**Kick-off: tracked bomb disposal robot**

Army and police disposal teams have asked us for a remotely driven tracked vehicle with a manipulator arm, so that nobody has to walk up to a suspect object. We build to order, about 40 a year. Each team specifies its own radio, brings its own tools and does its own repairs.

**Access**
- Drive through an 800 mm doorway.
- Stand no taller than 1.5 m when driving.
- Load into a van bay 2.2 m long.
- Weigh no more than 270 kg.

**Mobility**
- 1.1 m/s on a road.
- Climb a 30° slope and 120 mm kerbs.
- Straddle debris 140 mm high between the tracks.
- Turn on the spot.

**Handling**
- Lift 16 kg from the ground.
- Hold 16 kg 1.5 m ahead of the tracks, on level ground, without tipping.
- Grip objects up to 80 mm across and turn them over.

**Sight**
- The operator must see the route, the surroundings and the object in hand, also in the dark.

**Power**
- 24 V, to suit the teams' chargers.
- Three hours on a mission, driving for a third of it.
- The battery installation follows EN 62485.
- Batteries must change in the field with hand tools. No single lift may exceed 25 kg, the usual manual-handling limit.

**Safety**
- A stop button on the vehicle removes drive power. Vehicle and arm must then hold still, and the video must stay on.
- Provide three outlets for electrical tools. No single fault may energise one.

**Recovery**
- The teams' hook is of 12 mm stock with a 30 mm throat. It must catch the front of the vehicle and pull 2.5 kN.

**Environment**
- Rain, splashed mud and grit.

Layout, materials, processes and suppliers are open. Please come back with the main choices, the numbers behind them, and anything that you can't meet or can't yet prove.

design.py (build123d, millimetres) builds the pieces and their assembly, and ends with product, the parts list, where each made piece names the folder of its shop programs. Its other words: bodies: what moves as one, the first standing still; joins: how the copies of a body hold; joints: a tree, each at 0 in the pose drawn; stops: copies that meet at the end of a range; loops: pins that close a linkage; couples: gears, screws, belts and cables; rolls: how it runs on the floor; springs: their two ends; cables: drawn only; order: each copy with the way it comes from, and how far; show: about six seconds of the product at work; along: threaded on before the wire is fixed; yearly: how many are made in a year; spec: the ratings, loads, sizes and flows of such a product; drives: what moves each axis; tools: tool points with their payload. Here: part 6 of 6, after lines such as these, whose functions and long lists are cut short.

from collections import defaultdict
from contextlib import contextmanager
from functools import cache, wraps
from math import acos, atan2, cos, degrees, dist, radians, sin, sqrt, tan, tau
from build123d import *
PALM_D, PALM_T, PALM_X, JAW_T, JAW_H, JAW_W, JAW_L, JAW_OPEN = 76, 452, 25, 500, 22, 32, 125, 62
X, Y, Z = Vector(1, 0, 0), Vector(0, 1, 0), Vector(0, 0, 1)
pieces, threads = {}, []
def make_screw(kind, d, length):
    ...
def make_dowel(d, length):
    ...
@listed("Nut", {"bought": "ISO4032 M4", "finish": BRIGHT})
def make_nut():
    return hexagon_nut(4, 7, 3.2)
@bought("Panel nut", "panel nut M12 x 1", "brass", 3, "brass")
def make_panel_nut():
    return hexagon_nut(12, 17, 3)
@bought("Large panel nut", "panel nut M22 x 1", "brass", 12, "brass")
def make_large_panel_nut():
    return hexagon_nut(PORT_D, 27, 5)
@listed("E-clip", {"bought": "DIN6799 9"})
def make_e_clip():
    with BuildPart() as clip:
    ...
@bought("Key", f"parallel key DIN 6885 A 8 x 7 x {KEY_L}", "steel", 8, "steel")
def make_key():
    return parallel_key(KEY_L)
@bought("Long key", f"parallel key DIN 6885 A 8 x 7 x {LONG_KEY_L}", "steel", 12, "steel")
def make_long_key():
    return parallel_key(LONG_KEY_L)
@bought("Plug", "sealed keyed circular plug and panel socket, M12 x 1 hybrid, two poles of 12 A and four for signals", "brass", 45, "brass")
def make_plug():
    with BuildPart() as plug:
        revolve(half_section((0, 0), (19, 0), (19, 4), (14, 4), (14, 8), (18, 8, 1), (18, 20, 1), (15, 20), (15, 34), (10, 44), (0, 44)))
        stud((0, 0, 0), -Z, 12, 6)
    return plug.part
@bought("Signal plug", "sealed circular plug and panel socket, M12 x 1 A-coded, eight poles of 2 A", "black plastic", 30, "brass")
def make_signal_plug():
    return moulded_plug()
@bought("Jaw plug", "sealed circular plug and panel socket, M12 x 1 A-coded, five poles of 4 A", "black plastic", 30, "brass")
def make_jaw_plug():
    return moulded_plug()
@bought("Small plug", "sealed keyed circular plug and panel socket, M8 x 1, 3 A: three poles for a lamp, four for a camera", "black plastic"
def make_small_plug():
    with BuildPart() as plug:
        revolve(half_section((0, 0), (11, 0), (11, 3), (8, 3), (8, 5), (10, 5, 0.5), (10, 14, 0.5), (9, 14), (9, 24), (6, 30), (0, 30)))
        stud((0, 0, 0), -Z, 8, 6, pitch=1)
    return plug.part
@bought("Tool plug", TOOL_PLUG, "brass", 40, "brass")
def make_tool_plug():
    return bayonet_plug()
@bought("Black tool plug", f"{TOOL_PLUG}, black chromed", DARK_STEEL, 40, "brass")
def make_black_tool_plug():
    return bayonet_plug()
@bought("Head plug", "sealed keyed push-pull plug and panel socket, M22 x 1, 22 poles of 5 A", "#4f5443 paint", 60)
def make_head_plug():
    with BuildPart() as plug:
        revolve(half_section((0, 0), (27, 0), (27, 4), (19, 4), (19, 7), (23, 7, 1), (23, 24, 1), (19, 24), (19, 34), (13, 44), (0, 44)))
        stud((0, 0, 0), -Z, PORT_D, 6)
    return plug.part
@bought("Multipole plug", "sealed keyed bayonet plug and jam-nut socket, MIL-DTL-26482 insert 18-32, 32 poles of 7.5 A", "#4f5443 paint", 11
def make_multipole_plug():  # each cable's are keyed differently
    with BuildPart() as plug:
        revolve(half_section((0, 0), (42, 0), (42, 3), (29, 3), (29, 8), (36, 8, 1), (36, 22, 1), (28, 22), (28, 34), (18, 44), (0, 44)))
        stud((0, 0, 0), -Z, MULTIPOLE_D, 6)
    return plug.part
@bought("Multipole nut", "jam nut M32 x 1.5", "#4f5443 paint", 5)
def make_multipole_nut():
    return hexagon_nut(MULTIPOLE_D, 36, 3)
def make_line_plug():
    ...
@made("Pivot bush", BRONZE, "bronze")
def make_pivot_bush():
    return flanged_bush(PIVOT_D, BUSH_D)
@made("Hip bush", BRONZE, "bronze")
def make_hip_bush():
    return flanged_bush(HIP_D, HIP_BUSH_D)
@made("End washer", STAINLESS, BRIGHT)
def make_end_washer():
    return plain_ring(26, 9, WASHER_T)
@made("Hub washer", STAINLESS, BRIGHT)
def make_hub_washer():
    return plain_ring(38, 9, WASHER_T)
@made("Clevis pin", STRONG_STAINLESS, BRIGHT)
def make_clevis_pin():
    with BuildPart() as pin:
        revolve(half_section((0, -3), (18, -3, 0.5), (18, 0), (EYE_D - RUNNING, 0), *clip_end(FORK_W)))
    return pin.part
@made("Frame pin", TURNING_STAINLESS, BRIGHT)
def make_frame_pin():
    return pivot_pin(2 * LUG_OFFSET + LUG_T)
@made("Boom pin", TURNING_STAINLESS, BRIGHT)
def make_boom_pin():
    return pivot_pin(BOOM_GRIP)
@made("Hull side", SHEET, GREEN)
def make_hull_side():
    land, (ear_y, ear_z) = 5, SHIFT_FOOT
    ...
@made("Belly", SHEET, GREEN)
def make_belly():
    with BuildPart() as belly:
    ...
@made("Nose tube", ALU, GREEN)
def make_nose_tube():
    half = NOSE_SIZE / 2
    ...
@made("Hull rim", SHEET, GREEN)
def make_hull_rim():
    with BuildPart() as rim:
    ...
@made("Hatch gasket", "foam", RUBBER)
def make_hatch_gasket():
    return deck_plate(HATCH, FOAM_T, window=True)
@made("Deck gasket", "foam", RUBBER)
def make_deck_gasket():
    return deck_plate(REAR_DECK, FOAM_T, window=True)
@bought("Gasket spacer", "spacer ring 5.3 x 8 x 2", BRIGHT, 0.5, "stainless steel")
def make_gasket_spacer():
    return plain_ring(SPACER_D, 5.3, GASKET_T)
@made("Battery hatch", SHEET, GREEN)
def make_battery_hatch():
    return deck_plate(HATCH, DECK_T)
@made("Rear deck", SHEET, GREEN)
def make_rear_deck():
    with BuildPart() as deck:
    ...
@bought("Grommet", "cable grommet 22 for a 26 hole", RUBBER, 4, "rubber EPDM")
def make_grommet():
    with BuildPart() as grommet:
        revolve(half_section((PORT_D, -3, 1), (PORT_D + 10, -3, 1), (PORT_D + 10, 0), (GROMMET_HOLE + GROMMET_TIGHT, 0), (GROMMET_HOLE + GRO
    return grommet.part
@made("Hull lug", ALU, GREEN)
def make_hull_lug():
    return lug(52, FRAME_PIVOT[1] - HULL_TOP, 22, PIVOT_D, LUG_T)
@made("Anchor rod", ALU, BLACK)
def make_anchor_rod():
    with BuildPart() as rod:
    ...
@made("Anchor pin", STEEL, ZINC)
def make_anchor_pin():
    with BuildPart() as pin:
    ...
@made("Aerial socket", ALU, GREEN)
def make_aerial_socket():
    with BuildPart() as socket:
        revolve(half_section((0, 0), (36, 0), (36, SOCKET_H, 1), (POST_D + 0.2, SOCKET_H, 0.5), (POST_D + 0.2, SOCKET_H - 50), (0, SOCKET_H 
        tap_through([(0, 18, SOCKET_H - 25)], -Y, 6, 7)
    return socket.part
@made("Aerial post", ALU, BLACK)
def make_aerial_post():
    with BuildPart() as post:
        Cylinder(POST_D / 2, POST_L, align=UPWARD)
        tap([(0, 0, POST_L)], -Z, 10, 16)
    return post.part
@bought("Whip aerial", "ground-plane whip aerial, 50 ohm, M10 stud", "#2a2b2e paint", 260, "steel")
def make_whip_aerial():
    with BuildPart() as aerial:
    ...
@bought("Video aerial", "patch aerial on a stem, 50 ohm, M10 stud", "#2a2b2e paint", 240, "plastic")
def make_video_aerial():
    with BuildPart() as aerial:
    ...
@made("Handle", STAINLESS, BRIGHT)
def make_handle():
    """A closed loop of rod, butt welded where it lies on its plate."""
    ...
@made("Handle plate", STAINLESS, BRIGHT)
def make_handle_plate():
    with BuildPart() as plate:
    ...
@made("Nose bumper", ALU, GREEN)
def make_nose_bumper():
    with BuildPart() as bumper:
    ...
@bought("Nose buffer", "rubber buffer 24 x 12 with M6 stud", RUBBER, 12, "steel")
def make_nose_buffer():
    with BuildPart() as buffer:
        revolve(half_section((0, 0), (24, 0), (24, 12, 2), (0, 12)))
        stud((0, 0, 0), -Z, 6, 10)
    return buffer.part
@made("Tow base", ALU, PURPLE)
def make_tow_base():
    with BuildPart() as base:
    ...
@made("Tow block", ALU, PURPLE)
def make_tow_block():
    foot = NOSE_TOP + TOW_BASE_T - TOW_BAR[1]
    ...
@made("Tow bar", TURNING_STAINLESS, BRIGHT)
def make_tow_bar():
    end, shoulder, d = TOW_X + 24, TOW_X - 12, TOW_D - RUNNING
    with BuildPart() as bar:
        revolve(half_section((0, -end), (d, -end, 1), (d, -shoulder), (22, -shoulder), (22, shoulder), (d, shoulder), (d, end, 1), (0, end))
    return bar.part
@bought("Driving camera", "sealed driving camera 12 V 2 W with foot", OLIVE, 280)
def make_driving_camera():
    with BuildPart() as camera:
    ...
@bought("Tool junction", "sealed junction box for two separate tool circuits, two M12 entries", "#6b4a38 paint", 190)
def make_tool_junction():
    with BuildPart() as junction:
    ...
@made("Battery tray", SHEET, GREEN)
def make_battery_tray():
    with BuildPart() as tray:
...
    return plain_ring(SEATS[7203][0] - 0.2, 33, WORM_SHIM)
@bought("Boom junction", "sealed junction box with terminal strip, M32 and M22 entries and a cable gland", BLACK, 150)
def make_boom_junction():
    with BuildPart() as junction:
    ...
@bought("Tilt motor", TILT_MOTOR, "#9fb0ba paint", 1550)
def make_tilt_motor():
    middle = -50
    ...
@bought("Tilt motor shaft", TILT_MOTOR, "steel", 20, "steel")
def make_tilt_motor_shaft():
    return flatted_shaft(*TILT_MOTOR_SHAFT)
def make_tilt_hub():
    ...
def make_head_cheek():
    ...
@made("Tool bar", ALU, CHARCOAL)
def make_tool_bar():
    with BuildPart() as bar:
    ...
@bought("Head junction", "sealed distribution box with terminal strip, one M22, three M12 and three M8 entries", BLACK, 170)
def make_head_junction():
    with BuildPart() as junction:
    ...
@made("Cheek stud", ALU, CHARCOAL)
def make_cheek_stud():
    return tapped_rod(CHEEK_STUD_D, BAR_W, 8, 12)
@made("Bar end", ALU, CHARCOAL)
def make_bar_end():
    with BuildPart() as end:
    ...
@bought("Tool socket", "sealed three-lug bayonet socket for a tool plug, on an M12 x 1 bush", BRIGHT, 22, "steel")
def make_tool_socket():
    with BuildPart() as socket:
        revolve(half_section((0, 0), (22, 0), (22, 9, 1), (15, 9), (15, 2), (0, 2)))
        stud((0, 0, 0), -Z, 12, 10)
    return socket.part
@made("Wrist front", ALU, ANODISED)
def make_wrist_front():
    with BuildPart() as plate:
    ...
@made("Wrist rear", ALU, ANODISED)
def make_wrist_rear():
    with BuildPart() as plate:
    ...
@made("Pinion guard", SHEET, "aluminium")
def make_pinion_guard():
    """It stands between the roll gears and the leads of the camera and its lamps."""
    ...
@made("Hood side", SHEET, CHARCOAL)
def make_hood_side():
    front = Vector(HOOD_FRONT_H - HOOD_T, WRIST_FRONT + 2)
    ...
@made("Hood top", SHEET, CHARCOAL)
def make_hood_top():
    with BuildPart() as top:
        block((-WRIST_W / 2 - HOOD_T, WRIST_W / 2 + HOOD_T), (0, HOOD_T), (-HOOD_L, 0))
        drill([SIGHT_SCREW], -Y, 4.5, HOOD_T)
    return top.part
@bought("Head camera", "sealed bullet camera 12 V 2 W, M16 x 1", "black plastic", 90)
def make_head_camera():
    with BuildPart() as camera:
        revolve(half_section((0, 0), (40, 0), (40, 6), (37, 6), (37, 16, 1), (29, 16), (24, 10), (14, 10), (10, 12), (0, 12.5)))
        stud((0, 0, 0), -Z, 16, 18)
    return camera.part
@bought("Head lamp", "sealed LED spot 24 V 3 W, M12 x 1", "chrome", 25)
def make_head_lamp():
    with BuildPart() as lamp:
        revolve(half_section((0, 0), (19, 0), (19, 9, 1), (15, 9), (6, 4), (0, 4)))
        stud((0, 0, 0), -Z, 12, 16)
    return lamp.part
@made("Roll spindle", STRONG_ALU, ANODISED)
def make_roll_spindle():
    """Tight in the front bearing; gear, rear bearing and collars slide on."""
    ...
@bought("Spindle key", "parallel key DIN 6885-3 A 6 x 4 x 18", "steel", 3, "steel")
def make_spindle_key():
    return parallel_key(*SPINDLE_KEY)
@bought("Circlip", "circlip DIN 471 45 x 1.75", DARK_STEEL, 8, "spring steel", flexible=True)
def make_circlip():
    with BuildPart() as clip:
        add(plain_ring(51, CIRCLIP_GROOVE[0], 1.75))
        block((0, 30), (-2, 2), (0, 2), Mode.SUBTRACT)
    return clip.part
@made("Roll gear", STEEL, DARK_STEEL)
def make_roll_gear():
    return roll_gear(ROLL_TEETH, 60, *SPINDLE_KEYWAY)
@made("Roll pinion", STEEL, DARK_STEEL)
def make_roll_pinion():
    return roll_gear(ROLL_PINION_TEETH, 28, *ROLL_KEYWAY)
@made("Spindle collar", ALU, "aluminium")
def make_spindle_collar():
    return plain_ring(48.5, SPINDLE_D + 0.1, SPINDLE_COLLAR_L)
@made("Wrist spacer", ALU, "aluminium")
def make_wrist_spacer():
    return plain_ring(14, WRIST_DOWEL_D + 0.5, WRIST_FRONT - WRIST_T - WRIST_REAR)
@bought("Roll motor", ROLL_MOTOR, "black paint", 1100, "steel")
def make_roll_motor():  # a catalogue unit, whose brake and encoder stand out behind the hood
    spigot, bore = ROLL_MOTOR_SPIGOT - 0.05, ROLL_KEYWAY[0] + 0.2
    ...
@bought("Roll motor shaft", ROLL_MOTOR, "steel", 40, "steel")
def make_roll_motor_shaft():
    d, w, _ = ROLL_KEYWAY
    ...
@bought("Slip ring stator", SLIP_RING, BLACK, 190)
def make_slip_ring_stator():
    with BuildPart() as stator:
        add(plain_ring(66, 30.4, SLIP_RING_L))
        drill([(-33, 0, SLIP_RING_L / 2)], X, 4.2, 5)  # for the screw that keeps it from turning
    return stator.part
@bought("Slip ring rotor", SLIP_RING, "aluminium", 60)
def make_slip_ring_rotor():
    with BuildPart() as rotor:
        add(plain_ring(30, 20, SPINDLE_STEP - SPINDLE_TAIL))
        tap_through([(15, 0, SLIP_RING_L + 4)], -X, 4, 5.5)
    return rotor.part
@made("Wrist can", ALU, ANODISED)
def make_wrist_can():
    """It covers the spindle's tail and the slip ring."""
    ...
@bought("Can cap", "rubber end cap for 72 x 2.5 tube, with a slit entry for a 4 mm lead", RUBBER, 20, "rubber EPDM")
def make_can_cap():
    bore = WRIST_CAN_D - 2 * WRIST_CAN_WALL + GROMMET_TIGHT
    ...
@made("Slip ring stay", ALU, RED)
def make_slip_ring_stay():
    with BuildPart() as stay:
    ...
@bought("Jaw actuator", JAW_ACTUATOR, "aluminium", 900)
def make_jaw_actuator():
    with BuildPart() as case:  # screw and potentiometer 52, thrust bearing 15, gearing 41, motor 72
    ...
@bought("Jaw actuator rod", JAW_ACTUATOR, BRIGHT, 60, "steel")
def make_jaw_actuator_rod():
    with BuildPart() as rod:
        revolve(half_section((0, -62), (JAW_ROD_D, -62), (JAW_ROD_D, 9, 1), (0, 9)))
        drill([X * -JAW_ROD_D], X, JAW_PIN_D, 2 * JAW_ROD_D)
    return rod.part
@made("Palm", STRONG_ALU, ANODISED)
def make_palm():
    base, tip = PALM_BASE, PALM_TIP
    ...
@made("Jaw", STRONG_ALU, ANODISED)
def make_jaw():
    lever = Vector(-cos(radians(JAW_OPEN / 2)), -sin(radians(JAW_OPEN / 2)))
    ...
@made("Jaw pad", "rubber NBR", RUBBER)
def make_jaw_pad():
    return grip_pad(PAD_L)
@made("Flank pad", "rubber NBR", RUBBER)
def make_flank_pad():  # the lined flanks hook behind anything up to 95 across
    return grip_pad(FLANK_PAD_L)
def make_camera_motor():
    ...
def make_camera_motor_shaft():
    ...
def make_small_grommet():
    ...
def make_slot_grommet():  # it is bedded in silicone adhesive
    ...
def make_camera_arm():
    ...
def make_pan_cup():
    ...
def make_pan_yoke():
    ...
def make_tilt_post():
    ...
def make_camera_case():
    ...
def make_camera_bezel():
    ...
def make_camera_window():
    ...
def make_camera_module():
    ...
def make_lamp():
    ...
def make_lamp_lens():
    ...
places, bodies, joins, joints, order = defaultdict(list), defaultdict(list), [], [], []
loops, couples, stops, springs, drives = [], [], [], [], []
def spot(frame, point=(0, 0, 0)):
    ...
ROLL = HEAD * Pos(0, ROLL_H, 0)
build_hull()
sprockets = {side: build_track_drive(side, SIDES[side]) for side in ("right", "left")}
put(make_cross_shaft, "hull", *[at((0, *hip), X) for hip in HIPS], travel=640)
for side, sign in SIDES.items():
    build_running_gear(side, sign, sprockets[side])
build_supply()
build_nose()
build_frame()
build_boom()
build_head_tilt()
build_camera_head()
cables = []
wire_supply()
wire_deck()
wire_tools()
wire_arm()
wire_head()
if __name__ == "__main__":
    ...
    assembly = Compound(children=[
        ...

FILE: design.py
        *[place * make_dowel(8, 50) for place in places["Dowel 8x50"]],  # Dowel 8x50
        *[place * make_dowel(8, 45) for place in places["Dowel 8x45"]],  # Dowel 8x45
        *[place * make_screw("Cap", 4, 20) for place in places["Cap screw M4x20"]],  # Cap screw M4x20
        *[place * make_head_cheek() for place in places["Head cheek"]],  # Head cheek
        *[place * make_screw("Button", 8, 20) for place in places["Button screw M8x20"]],  # Button screw M8x20
        *[place * make_tilt_hub() for place in places["Tilt hub"]],  # Tilt hub
        *[place * make_screw("Cap", 6, 12) for place in places["Cap screw M6x12"]],  # Cap screw M6x12
        *[place * make_camera_arm() for place in places["Camera arm"]],  # Camera arm
        *[place * make_pan_cup() for place in places["Pan cup"]],  # Pan cup
        *[place * make_small_grommet() for place in places["Small grommet"]],  # Small grommet
        *[place * make_slot_grommet() for place in places["Slot grommet"]],  # Slot grommet
        *[place * make_camera_motor() for place in places["Camera motor"]],  # Camera motor
        *[place * make_camera_motor_shaft() for place in places["Camera motor shaft"]],  # Camera motor shaft
        *[place * make_screw("Cap", 4, 25) for place in places["Cap screw M4x25"]],  # Cap screw M4x25
        *[place * make_pan_yoke() for place in places["Pan yoke"]],  # Pan yoke
        *[place * make_tilt_post() for place in places["Tilt post"]],  # Tilt post
        *[place * make_camera_case() for place in places["Camera case"]],  # Camera case
        *[place * make_camera_module() for place in places["Camera module"]],  # Camera module
        *[place * make_camera_bezel() for place in places["Camera bezel"]],  # Camera bezel
        *[place * make_camera_window() for place in places["Camera window"]],  # Camera window
        *[place * make_lamp() for place in places["Lamp"]],  # Lamp
        *[place * make_lamp_lens() for place in places["Lamp lens"]],  # Lamp lens
        *[place * make_line_plug() for place in places["Line plug"]],  # Line plug
    ])

product = {
    "name": "Tracked bomb disposal robot",
    "yearly": 40,
    "pieces": pieces,
    "bodies": dict(bodies),
    "joins": joins,
    "joints": joints,
    "stops": stops,
    "loops": loops,
    "couples": couples,
    "springs": springs,
    "drives": drives,
    "tools": [{"on": "Palm-1", "at": list(spot(ROLL, Z * (JAW_T + JAW_L - 20))), "payload_kg": 16}],
    "rolls": {"along": [0, -1, 0], "wheels": [["left wheel 4", "Road wheel-4"], ["right wheel 4", "Road wheel-16"]], "driven_by": "left wheel 4"},
    "cables": cables,
    "order": order,
    "spec": {"grams": 240000, "volts": 24, "run_hours": 3},
    "show": [
        {"move": {"left track": 360, "right track": 360, "camera pan": 70, "camera tilt": -20}, "seconds": 1.2},
        {"move": {"frame shift": 18, "boom lift": -14, "extension": 270, "head tilt": -15, "jaws": 24, "camera pan": -15, "camera tilt": 0}, "seconds": 1.6},
        {"move": {"jaws": 4}, "seconds": 0.5},
        {"move": {"frame shift": -25, "boom lift": 0, "extension": 60, "head tilt": -35, "gripper roll": 180}, "seconds": 1.7},
        {"move": {"frame shift": 0, "extension": 0, "head tilt": 0, "camera pan": 0, "left track": 0, "right track": 0}, "seconds": 1.2},
    ],
}
